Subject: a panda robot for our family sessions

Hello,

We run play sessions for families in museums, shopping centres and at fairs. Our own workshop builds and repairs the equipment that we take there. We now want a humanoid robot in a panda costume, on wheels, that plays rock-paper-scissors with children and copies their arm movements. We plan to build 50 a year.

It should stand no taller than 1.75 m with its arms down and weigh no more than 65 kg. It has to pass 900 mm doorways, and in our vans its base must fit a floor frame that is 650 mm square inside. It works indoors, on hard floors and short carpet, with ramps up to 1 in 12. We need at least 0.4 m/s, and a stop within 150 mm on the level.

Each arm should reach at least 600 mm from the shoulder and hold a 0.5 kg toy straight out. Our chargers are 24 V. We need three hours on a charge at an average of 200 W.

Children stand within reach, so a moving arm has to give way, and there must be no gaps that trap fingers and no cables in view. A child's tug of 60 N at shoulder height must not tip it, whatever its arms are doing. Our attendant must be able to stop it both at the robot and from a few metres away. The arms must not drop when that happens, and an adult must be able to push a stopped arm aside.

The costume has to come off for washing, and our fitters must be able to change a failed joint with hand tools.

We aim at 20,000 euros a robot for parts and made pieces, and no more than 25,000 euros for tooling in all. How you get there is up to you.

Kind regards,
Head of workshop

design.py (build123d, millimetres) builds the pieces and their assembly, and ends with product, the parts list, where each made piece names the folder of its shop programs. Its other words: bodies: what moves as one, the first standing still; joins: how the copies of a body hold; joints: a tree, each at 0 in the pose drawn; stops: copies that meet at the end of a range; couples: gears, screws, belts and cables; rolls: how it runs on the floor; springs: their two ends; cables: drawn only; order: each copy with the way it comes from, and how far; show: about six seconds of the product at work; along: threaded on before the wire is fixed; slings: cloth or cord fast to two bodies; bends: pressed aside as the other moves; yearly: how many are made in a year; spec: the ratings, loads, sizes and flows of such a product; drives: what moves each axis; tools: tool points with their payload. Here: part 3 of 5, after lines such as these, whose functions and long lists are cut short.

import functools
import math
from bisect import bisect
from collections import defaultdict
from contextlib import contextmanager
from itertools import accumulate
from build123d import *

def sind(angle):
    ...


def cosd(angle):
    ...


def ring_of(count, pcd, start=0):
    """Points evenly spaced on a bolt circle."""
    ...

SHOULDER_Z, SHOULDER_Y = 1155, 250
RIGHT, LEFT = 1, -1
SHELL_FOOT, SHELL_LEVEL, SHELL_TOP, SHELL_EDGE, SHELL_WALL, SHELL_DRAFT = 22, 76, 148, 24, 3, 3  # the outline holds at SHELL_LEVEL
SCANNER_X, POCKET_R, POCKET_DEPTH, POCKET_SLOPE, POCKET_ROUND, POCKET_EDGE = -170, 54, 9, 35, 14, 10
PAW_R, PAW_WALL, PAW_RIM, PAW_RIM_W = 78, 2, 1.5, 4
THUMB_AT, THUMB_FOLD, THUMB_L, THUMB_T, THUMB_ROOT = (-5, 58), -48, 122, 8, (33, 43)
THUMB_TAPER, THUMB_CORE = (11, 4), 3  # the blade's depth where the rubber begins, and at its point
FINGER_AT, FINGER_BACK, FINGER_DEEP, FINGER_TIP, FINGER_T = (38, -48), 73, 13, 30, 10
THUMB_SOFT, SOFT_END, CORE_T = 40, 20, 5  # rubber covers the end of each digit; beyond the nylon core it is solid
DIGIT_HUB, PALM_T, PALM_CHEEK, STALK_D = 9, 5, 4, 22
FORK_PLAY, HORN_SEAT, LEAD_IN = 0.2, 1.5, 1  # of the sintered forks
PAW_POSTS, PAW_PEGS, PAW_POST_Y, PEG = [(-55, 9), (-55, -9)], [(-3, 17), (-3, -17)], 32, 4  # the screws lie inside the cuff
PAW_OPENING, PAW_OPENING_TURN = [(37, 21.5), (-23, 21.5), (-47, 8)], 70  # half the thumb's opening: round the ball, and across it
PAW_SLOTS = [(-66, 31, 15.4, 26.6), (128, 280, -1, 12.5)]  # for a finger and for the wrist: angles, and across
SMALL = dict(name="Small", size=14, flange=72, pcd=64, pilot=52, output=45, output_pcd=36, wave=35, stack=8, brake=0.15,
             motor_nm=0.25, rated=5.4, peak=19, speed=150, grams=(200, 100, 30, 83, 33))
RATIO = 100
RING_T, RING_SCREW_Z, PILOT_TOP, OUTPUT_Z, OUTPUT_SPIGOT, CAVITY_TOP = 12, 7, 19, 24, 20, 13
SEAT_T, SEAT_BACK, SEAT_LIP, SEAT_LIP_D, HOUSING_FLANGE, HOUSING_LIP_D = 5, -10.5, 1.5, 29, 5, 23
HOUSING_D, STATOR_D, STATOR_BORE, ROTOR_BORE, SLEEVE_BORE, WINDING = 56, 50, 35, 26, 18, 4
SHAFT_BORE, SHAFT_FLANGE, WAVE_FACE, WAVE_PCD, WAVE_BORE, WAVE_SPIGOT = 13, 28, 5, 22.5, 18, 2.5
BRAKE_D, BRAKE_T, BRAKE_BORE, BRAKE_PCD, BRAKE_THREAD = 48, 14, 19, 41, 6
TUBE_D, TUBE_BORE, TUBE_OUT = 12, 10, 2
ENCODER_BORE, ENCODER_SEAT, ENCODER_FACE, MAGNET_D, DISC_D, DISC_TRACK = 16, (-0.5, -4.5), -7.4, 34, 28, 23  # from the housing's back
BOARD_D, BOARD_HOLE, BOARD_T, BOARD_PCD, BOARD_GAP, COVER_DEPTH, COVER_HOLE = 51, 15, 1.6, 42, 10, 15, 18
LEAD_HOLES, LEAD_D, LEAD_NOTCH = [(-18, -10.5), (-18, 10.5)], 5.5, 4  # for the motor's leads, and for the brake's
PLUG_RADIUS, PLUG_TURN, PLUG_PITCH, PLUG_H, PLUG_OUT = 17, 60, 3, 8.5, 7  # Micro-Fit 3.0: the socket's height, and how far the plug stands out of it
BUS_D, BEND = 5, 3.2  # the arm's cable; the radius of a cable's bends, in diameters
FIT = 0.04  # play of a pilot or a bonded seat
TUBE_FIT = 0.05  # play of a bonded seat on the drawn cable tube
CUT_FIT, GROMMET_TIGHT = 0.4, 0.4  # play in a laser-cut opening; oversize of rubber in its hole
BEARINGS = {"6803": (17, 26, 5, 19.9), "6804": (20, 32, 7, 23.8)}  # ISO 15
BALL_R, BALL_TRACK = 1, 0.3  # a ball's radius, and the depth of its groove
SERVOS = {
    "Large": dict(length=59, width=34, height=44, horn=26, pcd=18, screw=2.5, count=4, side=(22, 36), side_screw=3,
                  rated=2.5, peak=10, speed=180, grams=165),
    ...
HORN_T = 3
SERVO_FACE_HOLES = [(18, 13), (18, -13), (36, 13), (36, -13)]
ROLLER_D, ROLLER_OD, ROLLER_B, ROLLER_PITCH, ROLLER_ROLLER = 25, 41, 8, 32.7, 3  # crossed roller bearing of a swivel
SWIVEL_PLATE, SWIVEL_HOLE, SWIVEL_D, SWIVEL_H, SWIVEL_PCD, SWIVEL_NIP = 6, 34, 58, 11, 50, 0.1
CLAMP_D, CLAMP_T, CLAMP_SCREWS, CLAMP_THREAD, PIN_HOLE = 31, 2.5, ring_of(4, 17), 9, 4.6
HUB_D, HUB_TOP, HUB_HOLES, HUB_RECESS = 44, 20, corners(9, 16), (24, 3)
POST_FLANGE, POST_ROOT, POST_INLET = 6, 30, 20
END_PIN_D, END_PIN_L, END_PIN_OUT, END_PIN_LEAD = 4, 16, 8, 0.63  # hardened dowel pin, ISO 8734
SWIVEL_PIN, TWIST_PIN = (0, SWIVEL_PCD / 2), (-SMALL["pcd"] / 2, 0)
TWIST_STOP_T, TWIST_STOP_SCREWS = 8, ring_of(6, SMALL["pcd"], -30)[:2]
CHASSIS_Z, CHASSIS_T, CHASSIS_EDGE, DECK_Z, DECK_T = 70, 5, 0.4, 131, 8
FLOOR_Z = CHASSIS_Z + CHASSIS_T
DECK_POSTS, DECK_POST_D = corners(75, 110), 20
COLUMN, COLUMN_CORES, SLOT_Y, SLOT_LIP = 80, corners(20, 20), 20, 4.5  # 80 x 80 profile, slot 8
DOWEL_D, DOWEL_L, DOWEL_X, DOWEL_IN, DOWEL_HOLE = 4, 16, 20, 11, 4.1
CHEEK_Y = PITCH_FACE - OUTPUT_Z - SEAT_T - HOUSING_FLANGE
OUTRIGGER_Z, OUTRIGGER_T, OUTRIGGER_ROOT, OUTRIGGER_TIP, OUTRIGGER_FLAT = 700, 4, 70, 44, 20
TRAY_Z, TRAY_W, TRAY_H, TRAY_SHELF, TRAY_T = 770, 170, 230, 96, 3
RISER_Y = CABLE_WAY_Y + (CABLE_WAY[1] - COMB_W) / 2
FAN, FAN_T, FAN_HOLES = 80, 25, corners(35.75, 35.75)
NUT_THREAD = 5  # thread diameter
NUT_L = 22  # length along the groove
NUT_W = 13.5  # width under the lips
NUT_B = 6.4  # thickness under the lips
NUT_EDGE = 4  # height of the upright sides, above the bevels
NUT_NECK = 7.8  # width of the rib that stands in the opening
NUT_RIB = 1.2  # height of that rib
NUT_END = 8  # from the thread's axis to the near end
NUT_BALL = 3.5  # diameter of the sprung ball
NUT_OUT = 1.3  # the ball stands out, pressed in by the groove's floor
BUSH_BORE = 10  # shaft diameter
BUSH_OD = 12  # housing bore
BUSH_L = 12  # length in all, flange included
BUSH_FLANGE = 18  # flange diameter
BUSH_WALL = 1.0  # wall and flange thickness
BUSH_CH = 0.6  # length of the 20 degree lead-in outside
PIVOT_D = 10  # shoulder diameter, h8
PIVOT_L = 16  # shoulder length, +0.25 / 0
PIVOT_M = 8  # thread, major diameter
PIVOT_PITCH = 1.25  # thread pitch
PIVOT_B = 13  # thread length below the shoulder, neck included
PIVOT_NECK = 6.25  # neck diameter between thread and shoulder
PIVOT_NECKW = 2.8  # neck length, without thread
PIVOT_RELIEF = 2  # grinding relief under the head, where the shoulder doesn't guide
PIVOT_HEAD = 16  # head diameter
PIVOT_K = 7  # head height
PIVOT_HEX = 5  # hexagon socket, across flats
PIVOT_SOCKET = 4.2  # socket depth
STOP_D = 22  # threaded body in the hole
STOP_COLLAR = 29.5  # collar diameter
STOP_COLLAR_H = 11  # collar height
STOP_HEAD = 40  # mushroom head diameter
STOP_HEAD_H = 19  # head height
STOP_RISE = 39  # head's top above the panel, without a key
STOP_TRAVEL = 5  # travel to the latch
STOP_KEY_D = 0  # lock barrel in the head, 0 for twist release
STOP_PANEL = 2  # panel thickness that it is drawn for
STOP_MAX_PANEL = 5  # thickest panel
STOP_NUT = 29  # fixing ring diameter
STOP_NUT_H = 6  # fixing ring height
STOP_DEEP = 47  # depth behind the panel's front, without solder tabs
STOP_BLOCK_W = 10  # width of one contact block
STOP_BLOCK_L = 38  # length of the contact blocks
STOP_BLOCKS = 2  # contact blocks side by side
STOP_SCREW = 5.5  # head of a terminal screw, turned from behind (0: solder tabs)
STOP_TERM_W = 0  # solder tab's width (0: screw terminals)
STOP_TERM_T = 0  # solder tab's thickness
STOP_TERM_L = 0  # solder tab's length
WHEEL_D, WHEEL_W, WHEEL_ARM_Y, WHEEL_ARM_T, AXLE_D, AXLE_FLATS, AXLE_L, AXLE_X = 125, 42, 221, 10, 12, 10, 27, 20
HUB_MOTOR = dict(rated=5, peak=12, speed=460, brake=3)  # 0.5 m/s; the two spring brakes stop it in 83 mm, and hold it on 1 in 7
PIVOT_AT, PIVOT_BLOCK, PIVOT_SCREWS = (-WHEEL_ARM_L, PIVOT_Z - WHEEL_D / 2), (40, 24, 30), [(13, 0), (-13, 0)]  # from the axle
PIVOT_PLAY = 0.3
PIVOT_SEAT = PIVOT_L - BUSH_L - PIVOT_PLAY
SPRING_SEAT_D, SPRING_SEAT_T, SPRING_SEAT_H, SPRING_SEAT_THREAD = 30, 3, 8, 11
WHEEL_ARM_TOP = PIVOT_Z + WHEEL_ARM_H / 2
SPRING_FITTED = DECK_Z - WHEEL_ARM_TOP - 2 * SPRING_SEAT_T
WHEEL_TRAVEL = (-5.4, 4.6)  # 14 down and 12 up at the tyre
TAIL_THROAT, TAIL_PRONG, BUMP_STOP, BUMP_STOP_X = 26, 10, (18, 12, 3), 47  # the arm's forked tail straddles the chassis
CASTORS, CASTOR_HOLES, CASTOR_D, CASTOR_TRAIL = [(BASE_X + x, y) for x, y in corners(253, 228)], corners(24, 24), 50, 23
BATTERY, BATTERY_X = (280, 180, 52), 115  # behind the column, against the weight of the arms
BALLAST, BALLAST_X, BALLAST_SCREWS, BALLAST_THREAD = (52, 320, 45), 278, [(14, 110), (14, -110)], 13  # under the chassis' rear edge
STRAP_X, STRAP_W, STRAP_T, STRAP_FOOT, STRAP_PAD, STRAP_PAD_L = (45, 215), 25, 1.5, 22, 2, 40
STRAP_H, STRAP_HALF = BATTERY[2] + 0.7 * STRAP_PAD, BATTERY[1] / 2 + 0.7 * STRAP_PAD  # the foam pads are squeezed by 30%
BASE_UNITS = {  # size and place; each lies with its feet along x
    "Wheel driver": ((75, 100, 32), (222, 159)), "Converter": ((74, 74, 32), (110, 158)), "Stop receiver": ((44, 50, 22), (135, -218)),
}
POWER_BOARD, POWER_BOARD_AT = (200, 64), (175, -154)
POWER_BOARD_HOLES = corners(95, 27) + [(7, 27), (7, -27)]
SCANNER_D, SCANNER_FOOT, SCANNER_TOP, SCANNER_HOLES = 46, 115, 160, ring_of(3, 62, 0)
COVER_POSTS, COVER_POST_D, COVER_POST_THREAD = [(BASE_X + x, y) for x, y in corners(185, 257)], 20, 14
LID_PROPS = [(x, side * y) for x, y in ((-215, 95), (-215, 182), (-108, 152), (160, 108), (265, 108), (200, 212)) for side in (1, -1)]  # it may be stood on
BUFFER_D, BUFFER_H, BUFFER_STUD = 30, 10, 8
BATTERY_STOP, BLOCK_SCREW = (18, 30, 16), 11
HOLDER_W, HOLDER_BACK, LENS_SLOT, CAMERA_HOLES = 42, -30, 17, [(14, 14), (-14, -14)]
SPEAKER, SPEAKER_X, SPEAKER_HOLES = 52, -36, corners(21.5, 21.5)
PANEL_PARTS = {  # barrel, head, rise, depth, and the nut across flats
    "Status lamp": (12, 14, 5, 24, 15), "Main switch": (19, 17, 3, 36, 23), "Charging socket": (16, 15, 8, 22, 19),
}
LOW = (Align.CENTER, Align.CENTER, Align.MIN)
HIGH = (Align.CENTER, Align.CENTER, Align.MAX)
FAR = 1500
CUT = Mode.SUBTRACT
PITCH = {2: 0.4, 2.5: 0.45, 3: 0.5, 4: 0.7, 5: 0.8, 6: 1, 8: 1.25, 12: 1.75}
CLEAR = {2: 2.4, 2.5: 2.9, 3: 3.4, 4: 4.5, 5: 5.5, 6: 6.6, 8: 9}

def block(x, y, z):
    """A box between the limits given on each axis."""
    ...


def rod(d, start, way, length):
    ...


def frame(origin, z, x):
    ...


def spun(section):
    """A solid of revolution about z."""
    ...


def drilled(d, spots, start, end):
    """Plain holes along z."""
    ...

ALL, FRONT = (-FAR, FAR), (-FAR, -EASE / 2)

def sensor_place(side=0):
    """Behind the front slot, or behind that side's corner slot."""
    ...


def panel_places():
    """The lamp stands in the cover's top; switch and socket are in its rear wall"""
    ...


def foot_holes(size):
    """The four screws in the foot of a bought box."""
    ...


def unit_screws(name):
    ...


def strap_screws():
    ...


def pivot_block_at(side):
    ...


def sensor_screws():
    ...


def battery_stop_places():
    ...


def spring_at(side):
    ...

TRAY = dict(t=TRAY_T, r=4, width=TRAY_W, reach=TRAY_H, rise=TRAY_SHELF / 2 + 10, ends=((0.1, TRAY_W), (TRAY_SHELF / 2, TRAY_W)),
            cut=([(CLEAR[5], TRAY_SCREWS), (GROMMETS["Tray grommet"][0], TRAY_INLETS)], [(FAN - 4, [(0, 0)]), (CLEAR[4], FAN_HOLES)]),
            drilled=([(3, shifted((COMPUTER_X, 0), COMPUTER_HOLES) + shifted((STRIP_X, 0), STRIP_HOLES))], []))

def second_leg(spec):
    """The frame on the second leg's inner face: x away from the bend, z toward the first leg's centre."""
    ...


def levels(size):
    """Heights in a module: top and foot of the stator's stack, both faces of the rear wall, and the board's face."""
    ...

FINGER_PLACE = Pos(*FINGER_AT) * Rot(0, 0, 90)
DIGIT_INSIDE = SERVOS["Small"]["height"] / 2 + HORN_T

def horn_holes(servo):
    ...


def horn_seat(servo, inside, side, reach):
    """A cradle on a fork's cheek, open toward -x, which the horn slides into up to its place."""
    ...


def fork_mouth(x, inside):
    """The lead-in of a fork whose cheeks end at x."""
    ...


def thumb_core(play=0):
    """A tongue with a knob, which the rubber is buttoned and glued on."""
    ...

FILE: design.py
def make_thumb():
    """A slim blade along x that runs to a point, on a wedge-shaped root that straddles its servo."""
    inside, (near, far), end = DIGIT_INSIDE + FORK_PLAY, THUMB_ROOT, THUMB_L - THUMB_SOFT
    with BuildPart() as thumb:
        with BuildSketch():
            with Locations(((far - DIGIT_HUB) / 2, 0)):
                RectangleRounded(far + DIGIT_HUB, 2 * DIGIT_HUB - 1, 6)
        extrude(amount=inside + PALM_CHEEK, both=True)
        add([block((-FAR, near), ALL, (-inside, inside)), fork_mouth(-DIGIT_HUB, inside)], mode=CUT)
        add([horn_seat("Small", inside, side, 12) for side in (1, -1)])
        sections = []
        for x, thick, wide, corner in ((far - 2, 16, 36, 5), (far + 16, 13, 12, 4), (end, THUMB_TAPER[0], THUMB_T, 2)):
            with BuildSketch(Plane.YZ.offset(x), mode=Mode.PRIVATE) as section:
                RectangleRounded(thick, wide, corner)
            sections.append(section.sketch)
        loft(sections, ruled=True)
        extrude(thumb_core(), THUMB_T / 2, both=True)
        add(drilled(CLEAR[2], horn_holes("Small"), -FAR / 2, FAR / 2), mode=CUT)
    return thumb.part


def make_thumb_tip():
    start, (root, end) = THUMB_L - THUMB_SOFT, THUMB_TAPER
    with BuildPart() as tip:
        with BuildSketch() as outline:
            Polygon((start, -root / 2), (THUMB_L, -end / 2), (THUMB_L, end / 2), (start, root / 2), align=None)
            fillet(outline.vertices().group_by(Axis.X)[-1], 0.45 * end)
            add(thumb_core(FIT), mode=CUT)
        extrude(amount=THUMB_T / 2, both=True)
    return tip.part


def claw(depth, short=0):
    """The finger's outline, from its pivot to so many degrees short of its tip."""
    middle, root = FINGER_BACK - FINGER_DEEP / 2, math.degrees(math.atan2(FINGER_AT[1], FINGER_AT[0]))
    with BuildSketch() as outline:
        SlotArc(CenterArc((0, 0), middle, root, FINGER_TIP - 6 - short - root, mode=Mode.PRIVATE), depth)
    return outline.sketch


def make_finger():
    """A claw whose back lies flush with the paw when it is folded. Beyond y = 0 it is only a core."""
    with BuildPart() as finger:
        with BuildSketch():
            add(claw(FINGER_DEEP))
            Rectangle(FAR, FAR, align=(Align.CENTER, Align.MIN), mode=CUT)
            add(claw(CORE_T, 4))
            with Locations(FINGER_AT):
                Circle(DIGIT_HUB)
        extrude(amount=FINGER_T)
        add([FINGER_PLACE * hole for hole in drilled(CLEAR[2], horn_holes("Small"), 0, FINGER_T)], mode=CUT)
    return finger.part


def make_finger_tip():
    with BuildPart() as tip:
        with BuildSketch():
            add(claw(FINGER_DEEP))
            Rectangle(FAR, FAR, align=(Align.CENTER, Align.MAX), mode=CUT)
            add(claw(CORE_T + FIT, 4), mode=CUT)
        extrude(amount=FINGER_T)
    return tip.part


def sector(start, end, near, far, side):
    """A wedge from the paw's axis, between two angles and two levels."""
    with BuildPart() as wedge:
        with BuildSketch(Plane.XY.offset(side * near)):
            Polygon((0, 0), *[(200 * cosd(a), 200 * sind(a)) for a in (start, (start + end) / 2, end)], align=None)
        extrude(amount=side * (far - near))
    return wedge.part


def thumb_opening(grow=0):
    with BuildPart() as prism:
        with BuildSketch(Plane(Rot(0, 0, PAW_OPENING_TURN) * Plane.YZ.location)) as outline:
            Polygon(*PAW_OPENING, *[(u, -v) for u, v in PAW_OPENING[::-1]], align=None)
            fillet(outline.vertices(), 7)
            if grow:
                offset(amount=grow)
        extrude(amount=PAW_R + 10)
    return prism.part


def paw_shell(side):
    """Half a smooth ball, with a raised rim round the thumb's opening. The folded finger fills its slot. Its edges are tumbled round."""
    with BuildPart() as shell:
        Sphere(PAW_R)
        add(Solid.make_sphere(PAW_R + PAW_RIM) & thumb_opening(PAW_RIM_W))
        Sphere(PAW_R - PAW_WALL, mode=CUT)
        add([boss & Solid.make_sphere(PAW_R - 1) for boss in drilled(10, PAW_POSTS + PAW_PEGS, side * PAW_POST_Y, side * PAW_R)])
        add(block(ALL, ALL, sorted((side * 0.1, -side * FAR))), mode=CUT)
        add([thumb_opening(), *[sector(*slot, side) for slot in PAW_SLOTS]], mode=CUT)
        add(drilled(6.6, PAW_POSTS, side * (PAW_POST_Y + 3), side * PAW_R) + drilled(3.2, PAW_POSTS, 0, side * PAW_R), mode=CUT)
        add(drilled(PEG + 2 * FORK_PLAY, PAW_PEGS, 0, side * (PAW_POST_Y + PEG + 1)), mode=CUT)
    return shell.part


def make_paw_shell_a():
    return paw_shell(1)


def make_paw_shell_b():
    return paw_shell(-1)


# ================================================================ bought parts
CAP_HEAD = {2: (3.8, 1.5), 2.5: (4.5, 2), 3: (5.5, 2.5), 4: (7, 3), 5: (8.5, 4), 6: (10, 5), 8: (13, 6)}  # head, key
BUTTON_HEAD = {3: (5.7, 1.65, 2), 4: (7.6, 2.2, 2.5), 5: (9.5, 2.75, 3), 6: (10.5, 3.3, 4)}
SCREW_STANDARDS = {"Cap screw": "ISO4762 ", "Button screw": "ISO7380 ", "Sunk screw": "ISO10642 ", "Tapping screw": "TAPPING "}


def hexagon(across, start, end):
    return Solid.extrude(Face(Wire.make_polygon([(x, y, start) for x, y in ring_of(6, across / cosd(30))])), (0, 0, end - start))


def make_screw(kind, d, length):
    tip = [(0, -length), (d, -length, 0.12 * d)]
    if kind == "Cap screw":
        (head, key), top = CAP_HEAD[d], d
        section = tip + [(d, 0), (head, 0), (head, top, 0.1 * d), (0, top)]
    elif kind == "Button screw":
        head, top, key = BUTTON_HEAD[d]
        section = tip + [(d, 0), (head, 0), (head, 0.15 * top), (0.85 * head, 0.55 * top), (0.5 * head, top), (0, top)]
    elif kind == "Sunk screw":
        top, key = 0, {3: 2, 8: 5}[d]
        section = tip + [(d, -0.62 * d), (2.24 * d, 0), (0, 0)]
    else:
        top, key = 0.83 * d, 0.7 * d
        section = [(0, -length), (0.2 * d, -length), (d, 0.8 * d - length), (d, 0), (1.9 * d, 0), (1.9 * d, 0.5 * d), (1.25 * d, top), (0, top)]
    with BuildPart() as screw:
        add(spun(section))
        add(hexagon(key, top - 0.45 * d, top), mode=CUT)
    return screw.part


def make_nut(d, across, height, insert=0):
    """insert is the height of a lock nut's nylon ring."""
    with BuildPart() as nut:
        add([hexagon(across, 0, height), rod(0.9 * across, (0, 0, 0), (0, 0, 1), height + insert)])
        add(drilled(d, [(0, 0)], 0, height + insert), mode=CUT)
    return nut.part


def make_standoff(d, across, length, stud):
    """Male end down, female end up."""
    with BuildPart() as standoff:
        add([hexagon(across, 0, length), rod(d, (0, 0, 0), (0, 0, -1), stud)])
        add(drilled(d, [(0, 0)], length, length - min(length - 2, 10)), mode=CUT)
    return standoff.part


def make_ring(bore, outside, start, end, edge=0.3):
    with BuildPart() as ring:
        add(spun([(bore, start, edge), (outside, start, edge), (outside, end, edge), (bore, end, edge)]))
    return ring.part


def make_bearing_inner(code):
    bore, _, width, ring = BEARINGS[code]
    with BuildPart() as inner:
        add(make_ring(bore, ring, 0, width))
        with Locations((0, 0, width / 2)):
            Torus(ring / 2 + BALL_R - BALL_TRACK, BALL_R + 0.01, mode=CUT)
    return inner.part


def make_bearing_outer(code):
    _, outside, width, ring = BEARINGS[code]
    with BuildPart() as outer:
        add(make_ring(ring + 0.1, outside, 0, width))
        with Locations((0, 0, width / 2)):
            Torus(ring / 2 + BALL_R - BALL_TRACK, BALL_R)
    return outer.part


def make_roller_outer_ring():
    """The V is the rollers' track."""
    track, half, middle = ROLLER_PITCH + 0.5, 0.707 * ROLLER_ROLLER, ROLLER_B / 2
    with BuildPart() as ring:
        add(spun([(track, 0), (ROLLER_OD, 0, 0.4), (ROLLER_OD, ROLLER_B, 0.4), (track, ROLLER_B), (track, middle + half), (track + 2 * half, middle),
                  (track, middle - half)]))
    return ring.part


def make_roller_inner_ring():
    land, half, middle = ROLLER_PITCH - 0.5, 0.707 * ROLLER_ROLLER, ROLLER_B / 2
    with BuildPart() as ring:
        add(spun([(ROLLER_D, 0, 0.4), (land, 0), (land, middle - half), (ROLLER_PITCH, middle - half), (ROLLER_PITCH + 2 * half, middle),
                  (ROLLER_PITCH, middle + half), (land, middle + half), (land, ROLLER_B), (ROLLER_D, ROLLER_B, 0.4)]))
    return ring.part


def make_lip_seal(shaft, bore, width):
    """z = 0 is its open side, toward the grease."""
    at = lambda share: shaft + share * (bore - shaft)
    with BuildPart() as seal:
        add(spun([(at(0.25), -width), (bore + 2 * FIT, -width, 0.3), (bore + 2 * FIT, 0), (at(0.65), 0), (at(0.65), -0.65 * width), (at(0.45), -0.65 * width),
                  (at(0.35), -0.1 * width), (at(0.1), -0.1 * width), (shaft, -0.25 * width)]))
    return seal.part


def make_dowel():
    with BuildPart() as dowel:
        add(spun([(0, 0), (DOWEL_D, 0, 0.4), (DOWEL_D, DOWEL_L, 0.4), (0, DOWEL_L)]))
    return dowel.part


def make_end_stop_pin():
    with BuildPart() as pin:
        with Locations((0, 0, END_PIN_LEAD)):
            Cylinder(END_PIN_D / 2, END_PIN_L - END_PIN_LEAD, align=LOW)
        fillet(pin.edges().sort_by(Axis.Z)[-1], 0.08 * END_PIN_D)
        Cone(END_PIN_D / 2 - END_PIN_LEAD * math.tan(math.radians(15)), END_PIN_D / 2, END_PIN_LEAD, align=LOW)
    return pin.part


def make_buffer():
    with BuildPart() as buffer:
        add(spun([(0, -BUFFER_STUD), (5, -BUFFER_STUD, 0.6), (5, 0), (BUFFER_D, 0), (BUFFER_D, BUFFER_H, 1), (0, BUFFER_H)]))
    return buffer.part


def make_reducer_ring(size):
    bore, recess = size["output"] + 0.2, size["output"] + 4
    with BuildPart() as ring:
        add(spun([(recess, 0, 0.4), (size["flange"], 0, 0.4), (size["flange"], RING_T, 0.4), (size["pilot"], RING_T), (size["pilot"], PILOT_TOP, 0.5),
                  (bore, PILOT_TOP), (bore, 2), (recess, 2)]))
        add(drilled(CLEAR[3], ring_of(6, size["pcd"], 30) + ring_of(3, size["pcd"]), 0, RING_T), mode=CUT)
        add(drilled(6, ring_of(3, size["pcd"]), RING_SCREW_Z, RING_T), mode=CUT)
    return ring.part


def make_reducer_output(size):
    """With a spigot and a dowel that locate what it drives."""
    cavity, spigot = size["wave"] + 0.4, OUTPUT_SPIGOT - FIT
    with BuildPart() as output:
        add(spun([(cavity, 2.5), (size["output"], 2.5), (size["output"], OUTPUT_Z, 0.5), (spigot, OUTPUT_Z), (spigot, OUTPUT_Z + 3, 0.5),
                  (TUBE_D + TUBE_FIT, OUTPUT_Z + 3, 1), (TUBE_D + TUBE_FIT, CAVITY_TOP), (cavity, CAVITY_TOP)]))
        add(drilled(3, [(-size["output_pcd"] / 2, 0)], OUTPUT_Z - 1, OUTPUT_Z + 4))
        add(drilled(3, ring_of(6, size["output_pcd"], 30), OUTPUT_Z, OUTPUT_Z - 10), mode=CUT)
    return output.part


def make_wave_generator(size):
    with BuildPart() as wave:
        add(spun([(WAVE_BORE, WAVE_FACE, 0.3), (29, WAVE_FACE), (29, 3), (size["wave"], 3), (size["wave"], 11), (29, 11), (29, WAVE_FACE + 3),
                  (WAVE_BORE, WAVE_FACE + 3)]))
        add(drilled(CLEAR[2.5], ring_of(3, WAVE_PCD), 0, 11), mode=CUT)
    return wave.part


def make_stator(size):
    top, foot, *_ = levels(size)
    outside, coil = STATOR_D - 0.05, STATOR_D - 3.6
    with BuildPart() as stator:
        add(spun([(STATOR_BORE, foot), (STATOR_BORE + 2, foot), (STATOR_BORE + 2, foot - WINDING, 1), (coil, foot - WINDING, 1), (coil, foot),
                  (outside, foot, 0.3), (outside, top), (coil, top), (coil, top + WINDING, 1), (STATOR_BORE + 2, top + WINDING, 1),
                  (STATOR_BORE + 2, top), (STATOR_BORE, top)]))
        add(drilled(2.4, LEAD_HOLES[1:], foot - WINDING, top + WINDING), mode=CUT)  # the gap between two coils, for the brake's leads
    return stator.part


def make_rotor(size):
    top, foot, *_ = levels(size)
    return make_ring(ROTOR_BORE, STATOR_BORE - 1.2, foot, top)


def make_brake_body():
    z, end = SEAT_BACK, SEAT_BACK - BRAKE_T
    with BuildPart() as body:
        add(spun([(29, z), (BRAKE_D, z), (BRAKE_D, end), (24, end), (24, z - 4.8), (35.6, z - 4.8), (35.6, z - 2), (29, z - 2)]))
        add(drilled(CLEAR[2.5], ring_of(3, BRAKE_PCD), z, end) + drilled(5, ring_of(3, BRAKE_PCD), end, end + 3), mode=CUT)
    return body.part


def make_brake_disc():
    z = SEAT_BACK
    with BuildPart() as disc:
        add(spun([(BRAKE_BORE, z, 0.3), (23, z), (23, z - 2.1), (35, z - 2.1), (35, z - 4.7), (23, z - 4.7), (23, z - 8), (BRAKE_BORE, z - 8)]))
    return disc.part


def make_rotor_encoder_ring():
    """z = 0 is the housing's back. The magnet is the rim of an aluminium cup, bonded on the shaft with removable retaining compound."""
    (front, rear), rim, bore = ENCODER_SEAT, DISC_D + 1, ENCODER_BORE
    with BuildPart() as ring:
        add(spun([(bore, front, 0.2), (24, front), (24, -2), (MAGNET_D, -2), (MAGNET_D, ENCODER_FACE), (rim, ENCODER_FACE), (rim, rear), (bore, rear)]))
    return ring.part


def make_output_encoder_disc():
    """z = 0 is the housing's back. Its aluminium hub slides on the cable tube up to a lip, and is bonded with removable retaining compound."""
    bore, hub, front, end = TUBE_D + TUBE_FIT, TUBE_D + 1.6, ENCODER_SEAT[1] - 0.5, -BOARD_GAP - TUBE_OUT
    with BuildPart() as disc:
        add(spun([(bore, front, 0.5), (hub, front), (hub, ENCODER_FACE + 1), (DISC_D, ENCODER_FACE + 1), (DISC_D, ENCODER_FACE), (hub, ENCODER_FACE),
                  (hub, end - 1), (TUBE_BORE, end - 1, 0.4), (TUBE_BORE, end), (bore, end)]))
    return disc.part


def make_servo_case(servo):
    """Its axis is z, and its tail lies along x."""
    s = SERVOS[servo]
    half, top = s["width"] / 2, s["height"] / 2
    with BuildPart() as case:
        with BuildSketch():
            Circle(half)
            Rectangle(s["length"] - half, s["width"], align=(Align.MIN, Align.CENTER))
        extrude(amount=top, both=True)
        add([hole for side in (1, -1) for hole in drilled(s["horn"] + 0.2, [(0, 0)], side * (top - 3), side * top)], mode=CUT)
        add(drilled(6.1, [(0, 0)], -top, top), mode=CUT)
        add([rod(t["d"], t["from"], Vector(t["to"]) - Vector(t["from"]), math.dist(t["from"], t["to"])) for t in case_threads(servo)], mode=CUT)
    return case.part


def make_servo_output(servo):
    """The output shaft, with a horn on each end."""
    s = SERVOS[servo]
    top = s["height"] / 2
    with BuildPart() as output:
        add(spun([(0, -top - HORN_T), (s["horn"], -top - HORN_T), (s["horn"], 2.9 - top), (6, 2.9 - top), (6, top - 2.9), (s["horn"], top - 2.9),
                  (s["horn"], top + HORN_T), (0, top + HORN_T)]))
        add([hole for side in (1, -1) for hole in drilled(s["screw"], horn_holes(servo), side * (top - 2.9), side * (top + HORN_T))], mode=CUT)
    return output.part


def thread(d, start, end, male=False, pitch=None):
    return {"male": male, "d": d, "pitch": pitch or PITCH[d], "from": list(start), "to": list(end)}


def case_threads(servo):
    s = SERVOS[servo]
    half, top = s["width"] / 2, s["height"] / 2
    sides = [thread(s["side_screw"], (x, side * half, 0), (x, side * (half - 6), 0)) for x in s["side"] for side in (1, -1)]
    return sides + [thread(3, (x, y, top), (x, y, top - 7)) for x, y in SERVO_FACE_HOLES if servo == "Large"]


def horn_threads(servo):
    top = SERVOS[servo]["height"] / 2
    return [thread(SERVOS[servo]["screw"], (x, y, side * (top + HORN_T)), (x, y, side * (top - 2.9))) for x, y in horn_holes(servo) for side in (1, -1)]


def make_hub_stator():
    """z = 0 is the axle's shoulder, which seats on the wheel arm."""
    with BuildPart() as stator:
        add(rod(AXLE_D, (0, 0, 0), (0, 0, -1), AXLE_L))
        add(block((-AXLE_FLATS / 2, AXLE_FLATS / 2), ALL, ALL), mode=Mode.INTERSECT)
        add(spun([(0, 0), (17, 0), (17, 12), (90, 12), (90, WHEEL_W - 4), (0, WHEEL_W - 4)]))
        add(drilled(6.5, [(0, 0)], -AXLE_L, 20), mode=CUT)
    return stator.part


def make_hub_rotor():
    with BuildPart() as rotor:
        add(spun([(17.1, 4), (98, 4), (98, 5), (WHEEL_D, 5, 6), (WHEEL_D, WHEEL_W + 3, 6), (98, WHEEL_W + 3), (98, WHEEL_W + 4), (0, WHEEL_W + 4),
                  (0, WHEEL_W - 3.8), (91, WHEEL_W - 3.8), (91, 11.8), (17.1, 11.8)]))
    return rotor.part


def make_castor_plate():
    with BuildPart() as plate:
        with BuildSketch():
            RectangleRounded(60, 60, 5)
            with Locations(*CASTOR_HOLES):
                Circle(3.1, mode=CUT)
        extrude(amount=-2)
        add(rod(40, (0, 0, -2), (0, 0, -1), 4))
    return plate.part


def make_castor_fork():
    axle = CASTOR_D / 2 - CHASSIS_Z
    with BuildPart() as fork:
        with BuildSketch(Plane.XZ):
            Polygon((-16, -12), (-CASTOR_TRAIL - 8, axle + 2), (-CASTOR_TRAIL - 4, axle - 8), (6 - CASTOR_TRAIL, axle - 8), (16, -18), (16, -12), align=None)
        extrude(amount=14.7, both=True)
        add(block(ALL, (-12.7, 12.7), ALL), mode=CUT)
        add([rod(40, (0, 0, -6.1), (0, 0, -1), 6), rod(6, (-CASTOR_TRAIL, -17, axle), (0, 1, 0), 34)])
    return fork.part


def make_castor_wheel():
    with BuildPart() as wheel:
        add(spun([(6.1, -12.5), (14, -12.5), (14, -10), (CASTOR_D, -10, 3), (CASTOR_D, 10, 3), (14, 10), (14, 12.5), (6.1, 12.5)]))
    return wheel.part


def make_grommet(hole, bore, flange, length):
    """A rubber sleeve, pushed into its hole up to the flange on z = 0."""
    with BuildPart() as grommet:
        add(spun([(bore, -length, 0.3), (hole + GROMMET_TIGHT, -length, 0.5), (hole + GROMMET_TIGHT, 0), (flange, 0), (flange, 1.2, 0.4), (bore, 1.2, 0.5)]))
    return grommet.part

def make_slot_nut():
    """z = 0 bears on the lips of slot 8. A sprung ball on the slot's floor keeps it at its height."""
    low = NUT_W / 2 - (NUT_B - NUT_EDGE)
    side = [(low, -NUT_B), (NUT_W / 2, -NUT_EDGE), (NUT_W / 2, 0), (NUT_NECK / 2, 0), (NUT_NECK / 2, NUT_RIB)]
    with BuildPart() as nut:
        with BuildSketch(Plane.YZ.offset(-NUT_END)):
            Polygon(*side, *[(-y, z) for y, z in side[::-1]], align=None)
        extrude(amount=NUT_L)
        with Locations((NUT_L - NUT_END - NUT_BALL / 2 - 0.6, 0, NUT_BALL / 2 - NUT_B - NUT_OUT)):
            Sphere(NUT_BALL / 2)
        add(drilled(NUT_THREAD, [(0, 0)], -NUT_B, NUT_RIB), mode=CUT)
    return nut.part


def make_box_unit(size, holes, d, foot=3):
    """A cased unit on a foot that reaches out to its screws."""
    with BuildPart() as unit:
        Box(*size, align=LOW)
        fillet(unit.edges().filter_by(Axis.Z), 3)
        if holes:
            Box(*(2 * max(max(abs(p[k]) for p in holes) + 5, size[k] / 2 - 3) for k in (0, 1)), foot, align=LOW)
            add(drilled(CLEAR[d], holes, 0, foot), mode=CUT)
    return unit.part


def make_base_unit(name):
    size = BASE_UNITS[name][0]
    return make_box_unit(size, foot_holes(size), 4)


def make_scanner():
    with BuildPart() as scanner:
        add(spun([(0, 0), (72, 0), (72, 3), (52, 3), (52, 18), (SCANNER_D, 18), (SCANNER_D, SCANNER_TOP - SCANNER_FOOT, 2), (0, SCANNER_TOP - SCANNER_FOOT)]))
        add(drilled(CLEAR[3], SCANNER_HOLES, 0, 3), mode=CUT)
    return scanner.part


def make_range_sensor(slot, height, screws):
    """z = 0 is the cover's outer face, y is up; its window stands behind the slot, its foot on the chassis."""
    floor, reach = FLOOR_Z - height, -screws[0][1] + 5
    with BuildPart() as sensor:
        with BuildSketch(Plane.XY.offset(-SHELL_WALL - 0.7)):
            RectangleRounded(*slot, 2.5)
        extrude(amount=-2)
        add(block((-slot[0] / 2 - 3, slot[0] / 2 + 3), (min(floor, -slot[1] / 2 - 2), slot[1] / 2 + 2), (-26, -SHELL_WALL - 1.5)))
        add(block((-slot[0] / 2 - 3, slot[0] / 2 + 3), (floor, floor + 3), (-reach, -25)))
        add([rod(CLEAR[3], (x, floor, z), (0, 1, 0), 3) for x, z in screws], mode=CUT)
    return sensor.part


def make_panel_part(d, head, rise, depth):
    """A switch, lamp or socket with a threaded barrel; its collar stands on z = 0."""
    with BuildPart() as part:
        add(spun([(0, -depth), (d - 2, -depth), (d - 2, -12), (d, -12), (d, 0), (d + 4, 0), (d + 4, rise / 3), (head, rise / 2),
                  (head, rise, rise / 5), (0, rise)]))
    return part.part


def make_panel_nut(name):
    return make_nut(PANEL_PARTS[name][0], PANEL_PARTS[name][4], 3)


def make_microphone():
    with BuildPart() as microphone:
        Cylinder(9.7 / 2, 5, align=LOW)
    return microphone.part


def make_fan():
    with BuildPart() as fan:
        with BuildSketch():
            RectangleRounded(FAN, FAN, 4)
            Circle(FAN / 2 - 2, mode=CUT)
            with Locations(*FAN_HOLES):
                Circle(4.3 / 2, mode=CUT)
        extrude(amount=FAN_T)
        Cylinder(16, FAN_T, align=LOW)
        Box(FAN - 2, 4, 3, align=LOW)
        with PolarLocations(25, 7):
            with Locations(Pos(0, 0, 14) * Rot(45, 0, 0)):
                Box(21, 18, 1)
    return fan.part


def make_camera():
    """A board camera; its lens looks along z."""
    with BuildPart() as camera:
        Box(34, 34, 1.6, align=HIGH)
        add(spun([(0, 0), (16, 0), (16, 10), (14, 10), (14, 26), (0, 26)]))
        add(drilled(2.4, CAMERA_HOLES, 0, -1.6), mode=CUT)
    return camera.part


def make_speaker():
    with BuildPart() as speaker:
        with BuildSketch():
            RectangleRounded(SPEAKER, SPEAKER, 4)
            with Locations(*SPEAKER_HOLES):
                Circle(CLEAR[3] / 2, mode=CUT)
        extrude(amount=2)
        add(spun([(0, 2), (48, 2), (30, 16), (40, 16), (40, 32), (0, 32)]))
        add(spun([(0, 0), (44, 0), (16, 9), (0, 7)]), mode=CUT)
    return speaker.part


def make_bush_bush():
    lead = BUSH_CH * math.tan(math.radians(20))
    with BuildPart() as bush:
        with Locations((0, 0, BUSH_WALL - BUSH_L)):
            Cylinder(BUSH_OD / 2, BUSH_L, align=(Align.CENTER, Align.CENTER, Align.MIN))
        chamfer(bush.edges().filter_by(GeomType.CIRCLE).sort_by(Axis.Z)[0], BUSH_CH, lead, reference=bush.faces().filter_by(GeomType.CYLINDER)[0])
        Cylinder(BUSH_FLANGE / 2, BUSH_WALL, align=(Align.CENTER, Align.CENTER, Align.MIN))
        Cylinder(BUSH_BORE / 2, 3 * BUSH_L, mode=Mode.SUBTRACT)
        fillet(bush.edges().filter_by(GeomType.CIRCLE).group_by(Axis.Z)[-1].sort_by(SortBy.RADIUS)[0], 0.9 * BUSH_WALL)  # the bend
        with Locations((0, -BUSH_FLANGE / 2, 0)):
            Box(0.1 + 0.008 * BUSH_OD, BUSH_FLANGE, 3 * BUSH_L, mode=Mode.SUBTRACT)  # the joint
    return bush.part


def make_pivot_screw():
    down = (Align.CENTER, Align.CENTER, Align.MAX)
    with BuildPart() as screw:
        with Locations((0, 0, PIVOT_L + PIVOT_K)):
            Cylinder(PIVOT_HEAD / 2, PIVOT_K, align=down)
        chamfer(screw.edges().group_by(Axis.Z)[-1], 0.04 * PIVOT_HEAD)
        with BuildSketch(Plane.XY.offset(PIVOT_L + PIVOT_K)):
            RegularPolygon(PIVOT_HEX / 2, 6, major_radius=False)
        extrude(amount=-PIVOT_SOCKET, mode=Mode.SUBTRACT)
        with Locations((0, 0, PIVOT_L)):
            Cylinder(0.47 * PIVOT_D, PIVOT_RELIEF, align=down)
        with Locations((0, 0, PIVOT_L - PIVOT_RELIEF)):
            Cylinder(PIVOT_D / 2, PIVOT_L - PIVOT_RELIEF, align=down)  # the ground shoulder
        chamfer(screw.edges().group_by(Axis.Z)[0], 0.03 * PIVOT_D)
        Cylinder(PIVOT_NECK / 2, PIVOT_NECKW, align=down)
        with Locations((0, 0, -PIVOT_NECKW)):
            Cylinder(PIVOT_M / 2, PIVOT_B - PIVOT_NECKW, align=down)  # the thread, at its major diameter
        chamfer(screw.edges().group_by(Axis.Z)[0], 0.6 * PIVOT_PITCH)
    return screw.part


def make_stop_body():
    with BuildPart() as body:
        Cylinder(STOP_COLLAR / 2, STOP_COLLAR_H, align=(Align.CENTER, Align.CENTER, Align.MIN))
        fillet(body.edges().group_by(Axis.Z)[-1], 1.2)
        Cylinder(STOP_D / 2, STOP_MAX_PANEL + STOP_NUT_H + 2, rotation=(180, 0, 0), align=(Align.CENTER, Align.CENTER, Align.MIN))
        with Locations((0, 0, STOP_COLLAR_H)):
            Cylinder(0.41 * STOP_D + 0.15, 2 * STOP_TRAVEL + 2, mode=Mode.SUBTRACT)  # the head's stem slides here
    return body.part


def make_stop_head():
    with BuildPart() as head:
        with Locations((0, 0, STOP_RISE - STOP_HEAD_H / 2)):
            Cylinder(STOP_HEAD / 2, STOP_HEAD_H)
        fillet(head.edges().group_by(Axis.Z)[-1], 0.5 * STOP_HEAD_H)
        fillet(head.edges().group_by(Axis.Z)[0], 1.5)
        with Locations((0, 0, STOP_COLLAR_H - 0.8)):
            Cylinder(0.41 * STOP_D, STOP_RISE - STOP_COLLAR_H - 2, align=(Align.CENTER, Align.CENTER, Align.MIN))
        if STOP_KEY_D:
            with Locations((0, 0, STOP_RISE - 1)):
                Cylinder(STOP_KEY_D / 2, 5, align=(Align.CENTER, Align.CENTER, Align.MIN))
            with Locations((0, 0, STOP_RISE + 4)):
                Box(2, 0.55 * STOP_KEY_D, 6, mode=Mode.SUBTRACT)  # keyway
        else:
            with BuildSketch(Plane.XY.offset(STOP_RISE)):  # arrows that show the way to turn
                for a in (0, 120, 240):
                    SlotArc(CenterArc((0, 0), 0.19 * STOP_HEAD, a, 60), 0.035 * STOP_HEAD)
                    with Locations(Location((0.19 * STOP_HEAD * math.cos(math.radians(a)), 0.19 * STOP_HEAD * math.sin(math.radians(a)), 0), (0, 0, a + 30))):
                        RegularPolygon(0.07 * STOP_HEAD, 3)
            extrude(amount=-0.7, mode=Mode.SUBTRACT)
    return head.part


def make_stop_nut():
    with BuildPart() as nut:
        with Locations((0, 0, -STOP_PANEL - STOP_NUT_H / 2)):
            Cylinder(STOP_NUT / 2, STOP_NUT_H)
            with PolarLocations(STOP_NUT / 2, 12):
                Cylinder(0.05 * STOP_NUT, STOP_NUT_H, mode=Mode.SUBTRACT)
            Cylinder(STOP_D / 2, STOP_NUT_H, mode=Mode.SUBTRACT)
    return nut.part


def make_stop_contacts():
    top = -STOP_MAX_PANEL - STOP_NUT_H - 2
    with BuildPart() as contacts:
        with Locations((0, 0, top - 3)):
            Box(STOP_COLLAR, STOP_COLLAR, 6)  # coupling on the body's end
        fillet(contacts.edges().filter_by(Axis.Z), 2)
        with Locations((0, 0, (top - 6 - STOP_DEEP) / 2)):
            with GridLocations(STOP_BLOCK_W, 0, STOP_BLOCKS, 1):
                Box(STOP_BLOCK_W - 0.3, STOP_BLOCK_L, STOP_DEEP + top - 6)
        if STOP_SCREW:
            with GridLocations(STOP_BLOCK_W, STOP_BLOCK_L, STOP_BLOCKS, 2):
                with Locations((0, 0, 8 - STOP_DEEP)):
                    Box(4.5, 12, 4.5, mode=Mode.SUBTRACT)  # the wire goes in at the block's end
            with GridLocations(STOP_BLOCK_W, STOP_BLOCK_L - 10, STOP_BLOCKS, 2):
                with Locations((0, 0, -STOP_DEEP)):
                    Cylinder(STOP_SCREW / 2 + 0.5, 6, mode=Mode.SUBTRACT)
                with Locations((0, 0, 2.2 - STOP_DEEP)):
                    Cylinder(STOP_SCREW / 2, 2.4)  # terminal screw, sunk
                with Locations((0, 0, 1 - STOP_DEEP)):
                    Box(STOP_SCREW, 1, 1.6, mode=Mode.SUBTRACT)
        else:
            with Locations((0, 0, -STOP_DEEP - STOP_TERM_L / 2)):
                with GridLocations(STOP_BLOCK_W, STOP_BLOCK_L - 1.6 * STOP_TERM_W, STOP_BLOCKS, 2):
                    Box(STOP_TERM_W, STOP_TERM_T, STOP_TERM_L)
    return contacts.part


# ================================================================ placing, in the order of assembly
PLACES, BODIES, STEPS = defaultdict(list), {"base": []}, [[]]
JOINS, JOINTS, DRIVES, COUPLES, SPRINGS, STOPS, SLINGS, BENDS, TOOLS, WHEELS, CABLES = ([] for _ in range(11))
HERE, FLIP, HALF_TURN = Location(), Rot(180, 0, 0), Rot(0, 0, 180)
UP, DOWN, AHEAD, BACK = (0, 0, 1), (0, 0, -1), (-1, 0, 0), (1, 0, 0)
SIDES = {RIGHT: "right", LEFT: "left"}


def point(place, *spot):
    return [round(v, 4) for v in (place * Pos(*spot)).position]


def heading(place, way):
    return [round(v, 6) for v in ((place * Pos(*way)).position - place.position).normalized()]


def copy(name, place, body="base"):
    PLACES[name].append(place)
    BODIES.setdefault(body, []).append(f"{name}-{len(PLACES[name])}")
    return BODIES[body][-1]


def step(copies, way, travel, place=HERE):
    """The next step of the assembly; way counts in the frame of place."""
    STEPS[-1].append({"put": copies, "from": heading(place, way), "travel": travel} if STEPS[-1] else {"put": copies})


def fit(name, place, body="base", way=UP, travel=100, **joins):
    """One copy in a step of its own, with the joins that hold it."""
    new = copy(name, place, body)
    step([new], way, travel, place)
    JOINS.extend([new, other, kind] for kind, others in joins.items() for other in others)
    return new


def fit_all(name, place, spots, z, body="base", turn=HERE, travel=60):
    """Copies on a pattern of holes; they come along their own z."""
    new = [copy(name, place * Pos(x, y, z) * turn, body) for x, y in spots]
    step(new, UP, travel, place * turn)
    return new


@contextmanager
def aside(name, way, travel, place=HERE):
    """A group that is built on the bench, and then put in as one."""
    STEPS.append([])
    yield
    steps = STEPS.pop()
    STEPS[-1].append({"group": name, "steps": steps})
    first = len([s for s in STEPS[-1] if "put" in s]) == 0
    STEPS[-1].append({"put": ["@" + name]} if first else {"put": ["@" + name], "from": heading(place, way), "travel": travel})


def hinge(name, on, moves, place, axis, span=None, pose=0, **flags):
    joint = {"name": name, "type": "hinge", "on": on, "moves": moves, "at": point(place, 0, 0, 0), "axis": heading(place, axis)}
    JOINTS.append(joint | ({"range": [end - pose for end in span]} if span else {}) | flags)


def drive(joint, parts, rating):
    DRIVES.append({"joint": joint, "by": parts, "brake": bool(rating.get("brake"))} | {key: rating[key] for key in ("rated", "peak", "speed")})


def cable(d, *runs, finish="black rubber"):
    """Each run is a body, a frame, and the cable's corners in that frame. Corners are rounded."""
    stops = [(body, Vector(point(place, *spot))) for body, place, *spots in runs for spot in spots]
    ways = [(b[1] - a[1]).normalized() for a, b in zip(stops, stops[1:])]
    through = [(*stops[0], ways[0])]
    for (body, corner), before, after in zip(stops[1:], ways, ways[1:]):
        half, radius = before.get_angle(after) / 2, BEND * d
        reach = radius * sind(half) / cosd(half)
        arc = [(corner - before * reach, before), (corner + after * reach, after)] if half > 1 else [(corner, after)]
        if half > 20:
            arc.insert(1, (corner + (after - before).normalized() * (radius / cosd(half) - radius), (before + after).normalized()))
        through += [(body, *stop) for stop in arc]
    through.append((*stops[-1], ways[-1]))
    kept = [stop for stop, following in zip(through, through[1:]) if (stop[1] - following[1]).length > 1] + through[-1:]
    CABLES.append({"d": d, "finish": finish, "through": [[body, [round(v, 2) for v in at], [round(v, 3) for v in way]] for body, at, way in kept]})


def copies(name, piece):
    return [place * piece for place in PLACES[name]]


# ---------------------------------------------------------------- joint module, servo and swivel
def fit_bearing(code, place, fixed, turning, way):
    rings = [copy(f"Bearing {code} outer ring", place, fixed), copy(f"Bearing {code} inner ring", place, turning)]
    step(rings, way, 90, place)
    return rings


def build_module(size, joint, place, turned, fixed, output, sense):
    """place is the housing's frame, turned the output's. sense is 1 if the joint's angle turns the output about z.
    For service the board and, warmed, both encoder parts come off the back; the reducer then lifts off with its tube, and the rotor draws out with its seat."""
    kind, rotor = size["name"], joint + " rotor"
    _, _, wall, back, board = levels(size)
    housing = fit(kind + " housing", place, fixed)
    for spot in LEAD_HOLES:
        fit("Lead grommet", place * Pos(*spot, back) * FLIP, fixed, travel=20, press=[housing])
    stator = fit(kind + " stator", place, fixed, glue=[housing])
    fit("Wave washer", place * Pos(0, 0, wall - 5.6), fixed)
    with aside(rotor, UP, 90, place):
        seat = fit(kind + " seat", place, fixed)
        fit("Shaft seal", place * Pos(0, 0, SEAT_LIP), fixed, travel=20, press=[seat])
        front = fit_bearing("6804", place * Pos(0, 0, SEAT_BACK), fixed, rotor, DOWN)
        shaft = fit(kind + " shaft", place, rotor, press=[front[1]])
        fit("Tube seal", place * Pos(0, 0, WAVE_FACE + WAVE_SPIGOT), rotor, travel=20, press=[shaft])
        brake = [copy(kind + " brake body", place, fixed), copy(kind + " brake disc", place, rotor)]
        step(brake, DOWN, 90, place)
        fit_all("Cap screw M2.5x16", place, ring_of(3, BRAKE_PCD), SEAT_BACK - BRAKE_T + 3, fixed, FLIP)
        with aside(joint + " magnets", DOWN, 100, place):
            sleeve = fit(kind + " rotor sleeve", place, rotor, glue=[shaft])
            magnets = fit(kind + " rotor", place, rotor, glue=[sleeve])
        rear = fit_bearing("6803", place * Pos(0, 0, wall - 5), fixed, rotor, DOWN)
    JOINS.extend([[front[0], seat, "press"], [rear[1], shaft, "press"], [brake[1], shaft, "glue"]])
    wave = fit(kind + " wave generator", place, rotor)
    fit_all("Cap screw M2.5x6", place, ring_of(3, WAVE_PCD), WAVE_FACE + 3, rotor)
    reducer = [copy(kind + " reducer ring", place, fixed), copy(kind + " reducer output", turned, output)]
    step(reducer, UP, 60, place)
    fit_all("Cap screw M3x16", place, ring_of(3, size["pcd"]), RING_SCREW_Z, fixed)
    tube = fit(kind + " cable tube", turned, output, travel=120, glue=[reducer[1]])
    fit("Rotor encoder ring", place * Pos(0, 0, back), rotor, DOWN, glue=[shaft])
    fit("Output encoder disc", turned * Pos(0, 0, back), output, DOWN, glue=[tube])
    fit_all("Standoff M3x10", place, ring_of(3, BOARD_PCD), back, fixed, FLIP)
    fit("Driver board", place * Pos(0, 0, board) * FLIP, fixed)
    fit("Module cover", place * Pos(0, 0, board), fixed, DOWN)
    fit_all("Cap screw M3x8", place, ring_of(3, BOARD_PCD), board - 4, fixed, FLIP)
    hinge(rotor, fixed, rotor, place, UP)
    drive(joint, [stator, magnets], size)
    COUPLES.append({"follows": rotor, "drive": joint, "ratio": -sense * RATIO, "between": [wave, reducer[1]], "unit": True})
    for (x, y), d, start, row in zip(LEAD_HOLES, (2.5, 2), (wall + 1.5, SEAT_BACK - BRAKE_T), (1, -1)):  # three phases and the brake's pair, to one plug
        lane, pin, turn = row * PLUG_PITCH / 2 - PLUG_RADIUS, -math.copysign(PLUG_PITCH, y), plug_top(size) - (BEND + 0.5) * d
        cable(d, (fixed, place, (x, y, start), (x, y, board), (lane, pin + math.copysign(2.2 * BEND * d, y), turn), (lane, pin, turn), (lane, pin, plug_top(size))),
              finish="red plastic")


def plug_top(size):
    return levels(size)[4] - BOARD_T - PLUG_H - PLUG_OUT


def mount_module(size, place, body, front):
    """Six screws through the flanges: from behind into a bracket at the front, or from the front into what lies behind."""
    fit_all("Cap screw M3x30", place, ring_of(6, size["pcd"], 30), *((-SEAT_T - HOUSING_FLANGE, body, FLIP) if front else (RING_T, body)))


def mount_twist_module(place, body):
    """Six screws from the front into the arm tube; two of them are longer, and hold the end stop as well."""
    fit_all("Cap screw M3x30", place, ring_of(6, SMALL["pcd"], 90)[:4], RING_T, body)
    fit("Twist stop", place * Pos(0, 0, RING_T), body, travel=30)
    fit_all("Cap screw M3x35", place, TWIST_STOP_SCREWS, RING_T + TWIST_STOP_T, body)


def fit_end_stop_pin(face, body, holder):
    """It is pressed into the face, whose z points out of the metal."""
    fit("End stop pin", face * Pos(0, 0, END_PIN_OUT - END_PIN_L), body, travel=20, press=[holder])


def screw_to_output(size, turned, body, leg, bracket_copy):
    fit("Joint grommet", turned * Pos(0, 0, OUTPUT_Z + leg), body, travel=8, press=[bracket_copy])
    fit_all("Cap screw M3x16" if leg == 8 else "Cap screw M3x12", turned, ring_of(6, size["output_pcd"], 30), OUTPUT_Z + leg, body)


def fit_servo(servo, joint, place, turned, fixed, output, way):
    parts = [copy(servo + " servo", place, fixed), copy(servo + " servo output", turned, output)]
    step(parts, way, 120, place)
    drive(joint, parts, SERVOS[servo])


def screw_to_horn(servo, turned, body, length, wall, side):
    spec = SERVOS[servo]
    z = side * (spec["height"] / 2 + HORN_T + wall)
    fit_all(f"Cap screw M{spec['screw']}x{length}", turned, horn_holes(servo), z, body, HERE if side > 0 else FLIP, 20)


def build_swivel(joint, place, turned, fixed, output, clocked=HERE):
    """A large servo behind a plate, and in front of it a hub in a crossed roller bearing, which takes all thrust and bending.
    The housing finds its place on the driving pins before its screws are tightened; a driver passes the hub's flange."""
    under = Pos(0, 0, -SWIVEL_PLATE - SERVOS["Large"]["height"] / 2)
    fit_servo("Large", joint, place * under, turned * under, fixed, output, DOWN)
    fit_all("Sunk screw M3x12", place, SERVO_FACE_HOLES, 0, fixed)
    fit_all("Cap screw M2.5x5", turned, horn_holes("Large"), HORN_T - SWIVEL_PLATE, output)
    with aside(joint + " bearing", UP, 40, place):
        housing = fit("Swivel housing", place * clocked, fixed)
        fit_end_stop_pin(place * clocked * Pos(*SWIVEL_PIN, SWIVEL_H), fixed, housing)
        step([copy("Roller bearing outer ring", place, fixed), copy("Roller bearing inner ring", place, output)], DOWN, 40, place)
        fit("Swivel hub", turned, output)
        fit("Swivel clamp", turned, output, DOWN)
        fit_all("Sunk screw M3x10", turned, CLAMP_SCREWS, -CLAMP_T, output, FLIP)
    fit_all("Cap screw M3x16", place, ring_of(6, SWIVEL_PCD), SWIVEL_H, fixed)


def build_post(name, servo, joint, hub, length, turned, fixed, output):
    """The post on a swivel's hub, with the next servo in its fork."""
    spec, post = SERVOS[servo], hub * Pos(0, 0, HUB_TOP)
    case = post * frame((0, 0, length), (0, 1, 0), DOWN)
    fit(name, post, fixed, travel=40)
    fit_all("Cap screw M3x12", post, HUB_HOLES, POST_FLANGE, fixed, travel=12)
    fit_servo(servo, joint, case, turned, fixed, output, AHEAD)
    for side in (1, -1):
        fit_all("Cap screw M3x8", case * Rot(-90 * side, 0, 0), [(x, 0) for x in spec["side"]], spec["width"] / 2 + FORK_PLAY + 3, fixed)
    return case


# ---------------------------------------------------------------- base
def build_castor(k, at):
    place, fork, wheel = Pos(*at, CHASSIS_Z) * HALF_TURN, f"castor fork {k}", f"castor wheel {k}"
    axle = place * Pos(-CASTOR_TRAIL, 0, CASTOR_D / 2 - CHASSIS_Z) * Rot(90, 0, 0)
    parts = [copy("Castor plate", place), copy("Castor fork", place, fork), copy("Castor wheel", axle, wheel)]
    step(parts, DOWN, 40)
    fit_all("Button screw M6x16", place, CASTOR_HOLES, -2, turn=FLIP, travel=80)
    fit_all("Lock nut M6", place, CASTOR_HOLES, CHASSIS_T)
    hinge(f"castor swivel {k}", "base", fork, place, UP)
    hinge(wheel, fork, wheel, axle, UP)
    WHEELS.append([wheel, parts[2]])


def fit_spring_seat(place, body):
    fit("Spring seat", place, body, travel=20)
    fit("Cap screw M5x16", place * Pos(0, 0, SPRING_SEAT_H), body, travel=30)


def build_wheel(side):
    """A braked hub motor on a trailing arm."""
    name = SIDES[side]
    arm, wheel = name + " wheel arm", name + " wheel"
    outward = frame((AXLE_X, side * WHEEL_ARM_Y, WHEEL_D / 2), (0, side, 0), (-side, 0, 0))
    pivot, seat = Pos(PIVOT_AT[0], 0, PIVOT_AT[1]) * outward, Pos(*spring_at(side), WHEEL_ARM_TOP)
    fit("Pivot block", Pos(*pivot_block_at(side), CHASSIS_Z) * FLIP)
    fit_all("Cap screw M6x16", Pos(*pivot_block_at(side)), PIVOT_SCREWS, FLOOR_Z)
    pads = [fit("Bump stop", Pos(AXLE_X + BUMP_STOP_X, spring_at(side)[1], z) * turn, travel=20, glue=["Chassis-1"]) for z, turn in ((FLOOR_Z, HERE), (CHASSIS_Z, FLIP))]
    with aside(arm, (0, side, 0), 120):
        lever = fit("Wheel arm", frame((AXLE_X, side * (WHEEL_ARM_Y + WHEEL_ARM_T / 2) + WHEEL_ARM_T / 2, WHEEL_D / 2), (0, -1, 0), BACK), arm)
        fit("Pivot bush", pivot * FLIP * Rot(0, 0, 90), arm, press=[lever])
        motor = [copy("Hub motor stator", outward * Pos(0, 0, WHEEL_ARM_T), arm), copy("Hub motor wheel", outward * Pos(0, 0, WHEEL_ARM_T), wheel)]
        step(motor, UP, 60, outward)
        fit("Lock nut M12", outward * FLIP, arm)
        fit_spring_seat(seat, arm)
    fit("Shoulder screw", pivot * Pos(0, 0, -BUSH_WALL - PIVOT_PLAY / 2 - PIVOT_SEAT))
    spring = fit("Wheel spring", seat * Pos(0, 0, SPRING_SEAT_T))
    hinge(name + " suspension", "base", arm, pivot, (0, 0, -side), WHEEL_TRAVEL)  # the wheel sinks into a dip, and rises over a sill
    hinge(wheel, arm, wheel, outward, (0, 0, -side))
    drive(wheel, motor, HUB_MOTOR)
    WHEELS.append([wheel, motor[1]])
    SPRINGS.append({"copy": spring, "from": [arm, point(seat, 0, 0, SPRING_SEAT_T)], "to": ["base", point(seat, 0, 0, SPRING_SEAT_T + SPRING_FITTED)]})
    STOPS.extend({"joint": name + " suspension", "at": at, "between": [lever, pad]} for at, pad in zip(WHEEL_TRAVEL, pads))


def fit_panel_part(name, place, panel):
    fit(name, place, travel=60)
    fit(name + " nut", place * Pos(0, 0, -panel) * FLIP, travel=50)


def fit_stop_button(place, panel):
    parts = [copy("Stop body", place), copy("Stop head", place, "stop head")]
    step(parts, UP, 60, place)
    fit("Stop nut", place * Pos(0, 0, STOP_PANEL - panel), way=DOWN, travel=50)
    fit("Stop contacts", place, way=DOWN)
    JOINTS.append({"name": "stop button", "type": "slide", "on": "base", "moves": "stop head", "at": point(place, 0, 0, STOP_RISE),
                   "axis": heading(place, DOWN), "range": [0, STOP_TRAVEL], "holds_by": parts})  # by the unit's own spring and latch


def close_base():
    """The cover comes down the column onto its props."""
    fit_all("Lid prop", HERE, LID_PROPS, FLOOR_Z)
    fit_all("Lid buffer", HERE, LID_PROPS, SHELL_TOP - SHELL_WALL - BUFFER_H)
    with aside("cover", UP, 1100):
        cover = fit("Base cover", HERE)
        for name, place in panel_places().items():
            fit_panel_part(name, place, SHELL_WALL)
        for spot in COVER_POSTS:
            fit("Cover post", Pos(*spot, FLOOR_Z), way=DOWN, glue=[cover])
    fit_all("Cap screw M5x16", HERE, COVER_POSTS, CHASSIS_Z, turn=FLIP)


def build_base():
    fit("Chassis", HERE)
    fit("Ballast", Pos(BALLAST_X, 0, CHASSIS_Z), way=DOWN, travel=40)
    fit_all("Cap screw M6x16", Pos(BALLAST_X, 0), BALLAST_SCREWS, FLOOR_Z)
    for k, at in enumerate(CASTORS, 1):
        build_castor(k, at)
    for side in SIDES:
        build_wheel(side)
    fit_all("Deck post", HERE, DECK_POSTS, FLOOR_Z)
    fit_all("Cap screw M6x16", HERE, DECK_POSTS, CHASSIS_Z, turn=FLIP)
    for place in battery_stop_places():
        fit("Battery stop", place)
        fit("Cap screw M4x20", place * Pos(BLOCK_SCREW, 0, BATTERY_STOP[2]))
    fit("Battery", Pos(BATTERY_X, 0, FLOOR_Z))
    for k, x in enumerate(STRAP_X, 1):
        with aside(f"strap {k}", UP, 60):
            strap = fit("Battery strap", Pos(x, 0, FLOOR_Z))
            for side in SIDES:
                fit("Strap pad", Pos(x, side * STRAP_HALF / 2, FLOOR_Z + STRAP_H) * FLIP, glue=[strap])
                fit("Strap pad", Pos(x, side * STRAP_HALF, FLOOR_Z + STRAP_H / 2) * Rot(side * 90, 0, 0), travel=40, glue=[strap])
    fit_all("Cap screw M4x8", HERE, strap_screws(), FLOOR_Z + STRAP_T)
    for name, (_, at) in BASE_UNITS.items():
        fit(name, Pos(*at, FLOOR_Z) * Rot(0, 0, 90))
        fit_all("Cap screw M4x8", HERE, unit_screws(name), FLOOR_Z + 3)
    board = Pos(*POWER_BOARD_AT, FLOOR_Z + BOARD_GAP)
    fit_all("Standoff M3x10", board, POWER_BOARD_HOLES, -BOARD_GAP)
    fit("Power board", board)
    fit_all("Cap screw M3x6", board, POWER_BOARD_HOLES, BOARD_T)
    scanner = Pos(SCANNER_X, 0, SCANNER_FOOT)
    fit_all("Standoff M3x40", scanner, SCANNER_HOLES, FLOOR_Z - SCANNER_FOOT)
    fit("Laser scanner", scanner)
    fit_all("Cap screw M3x8", scanner, SCANNER_HOLES, 3)
    fit("Front range sensor", sensor_place(), way=(0, 1, 0))
    for side in SIDES:
        fit("Corner range sensor", sensor_place(side), way=(0, 1, 0))
    fit_all("Cap screw M3x6", HERE, sensor_screws(), FLOOR_Z + 3)
    with aside("column", UP, 100):
        deck = fit("Deck", HERE)
        for side, turn in ((RIGHT, HERE), (LEFT, FLIP)):
            fit("Cable comb", Pos(0, side * RISER_Y, DECK_Z + DECK_T / 2) * turn, glue=[deck])
        fit("Column", Pos(0, 0, DECK_Z + DECK_T))
        fit_all("Sunk screw M8x25", HERE, COLUMN_CORES, DECK_Z, turn=FLIP)
        for side in SIDES:
            fit_spring_seat(Pos(*spring_at(side), DECK_Z) * FLIP, "base")
    fit_all("Button screw M6x20", HERE, DECK_POSTS, DECK_Z + DECK_T)
    close_base()


# ---------------------------------------------------------------- column and shoulders
TRAY_PLACE = frame((COLUMN / 2, 0, TRAY_Z), BACK, UP)
FAN_PLACE = TRAY_PLACE * second_leg(TRAY) * FLIP * Pos(0, 0, TRAY_T)
OUTRIGGER_PLACES = [turn * frame((-COLUMN / 2, 0, OUTRIGGER_Z), AHEAD, UP) for turn in (HERE, HALF_TURN)]


def cheek_place(side):
    return frame((0, side * CHEEK_Y, SHOULDER_Z), (0, side, 0), AHEAD)
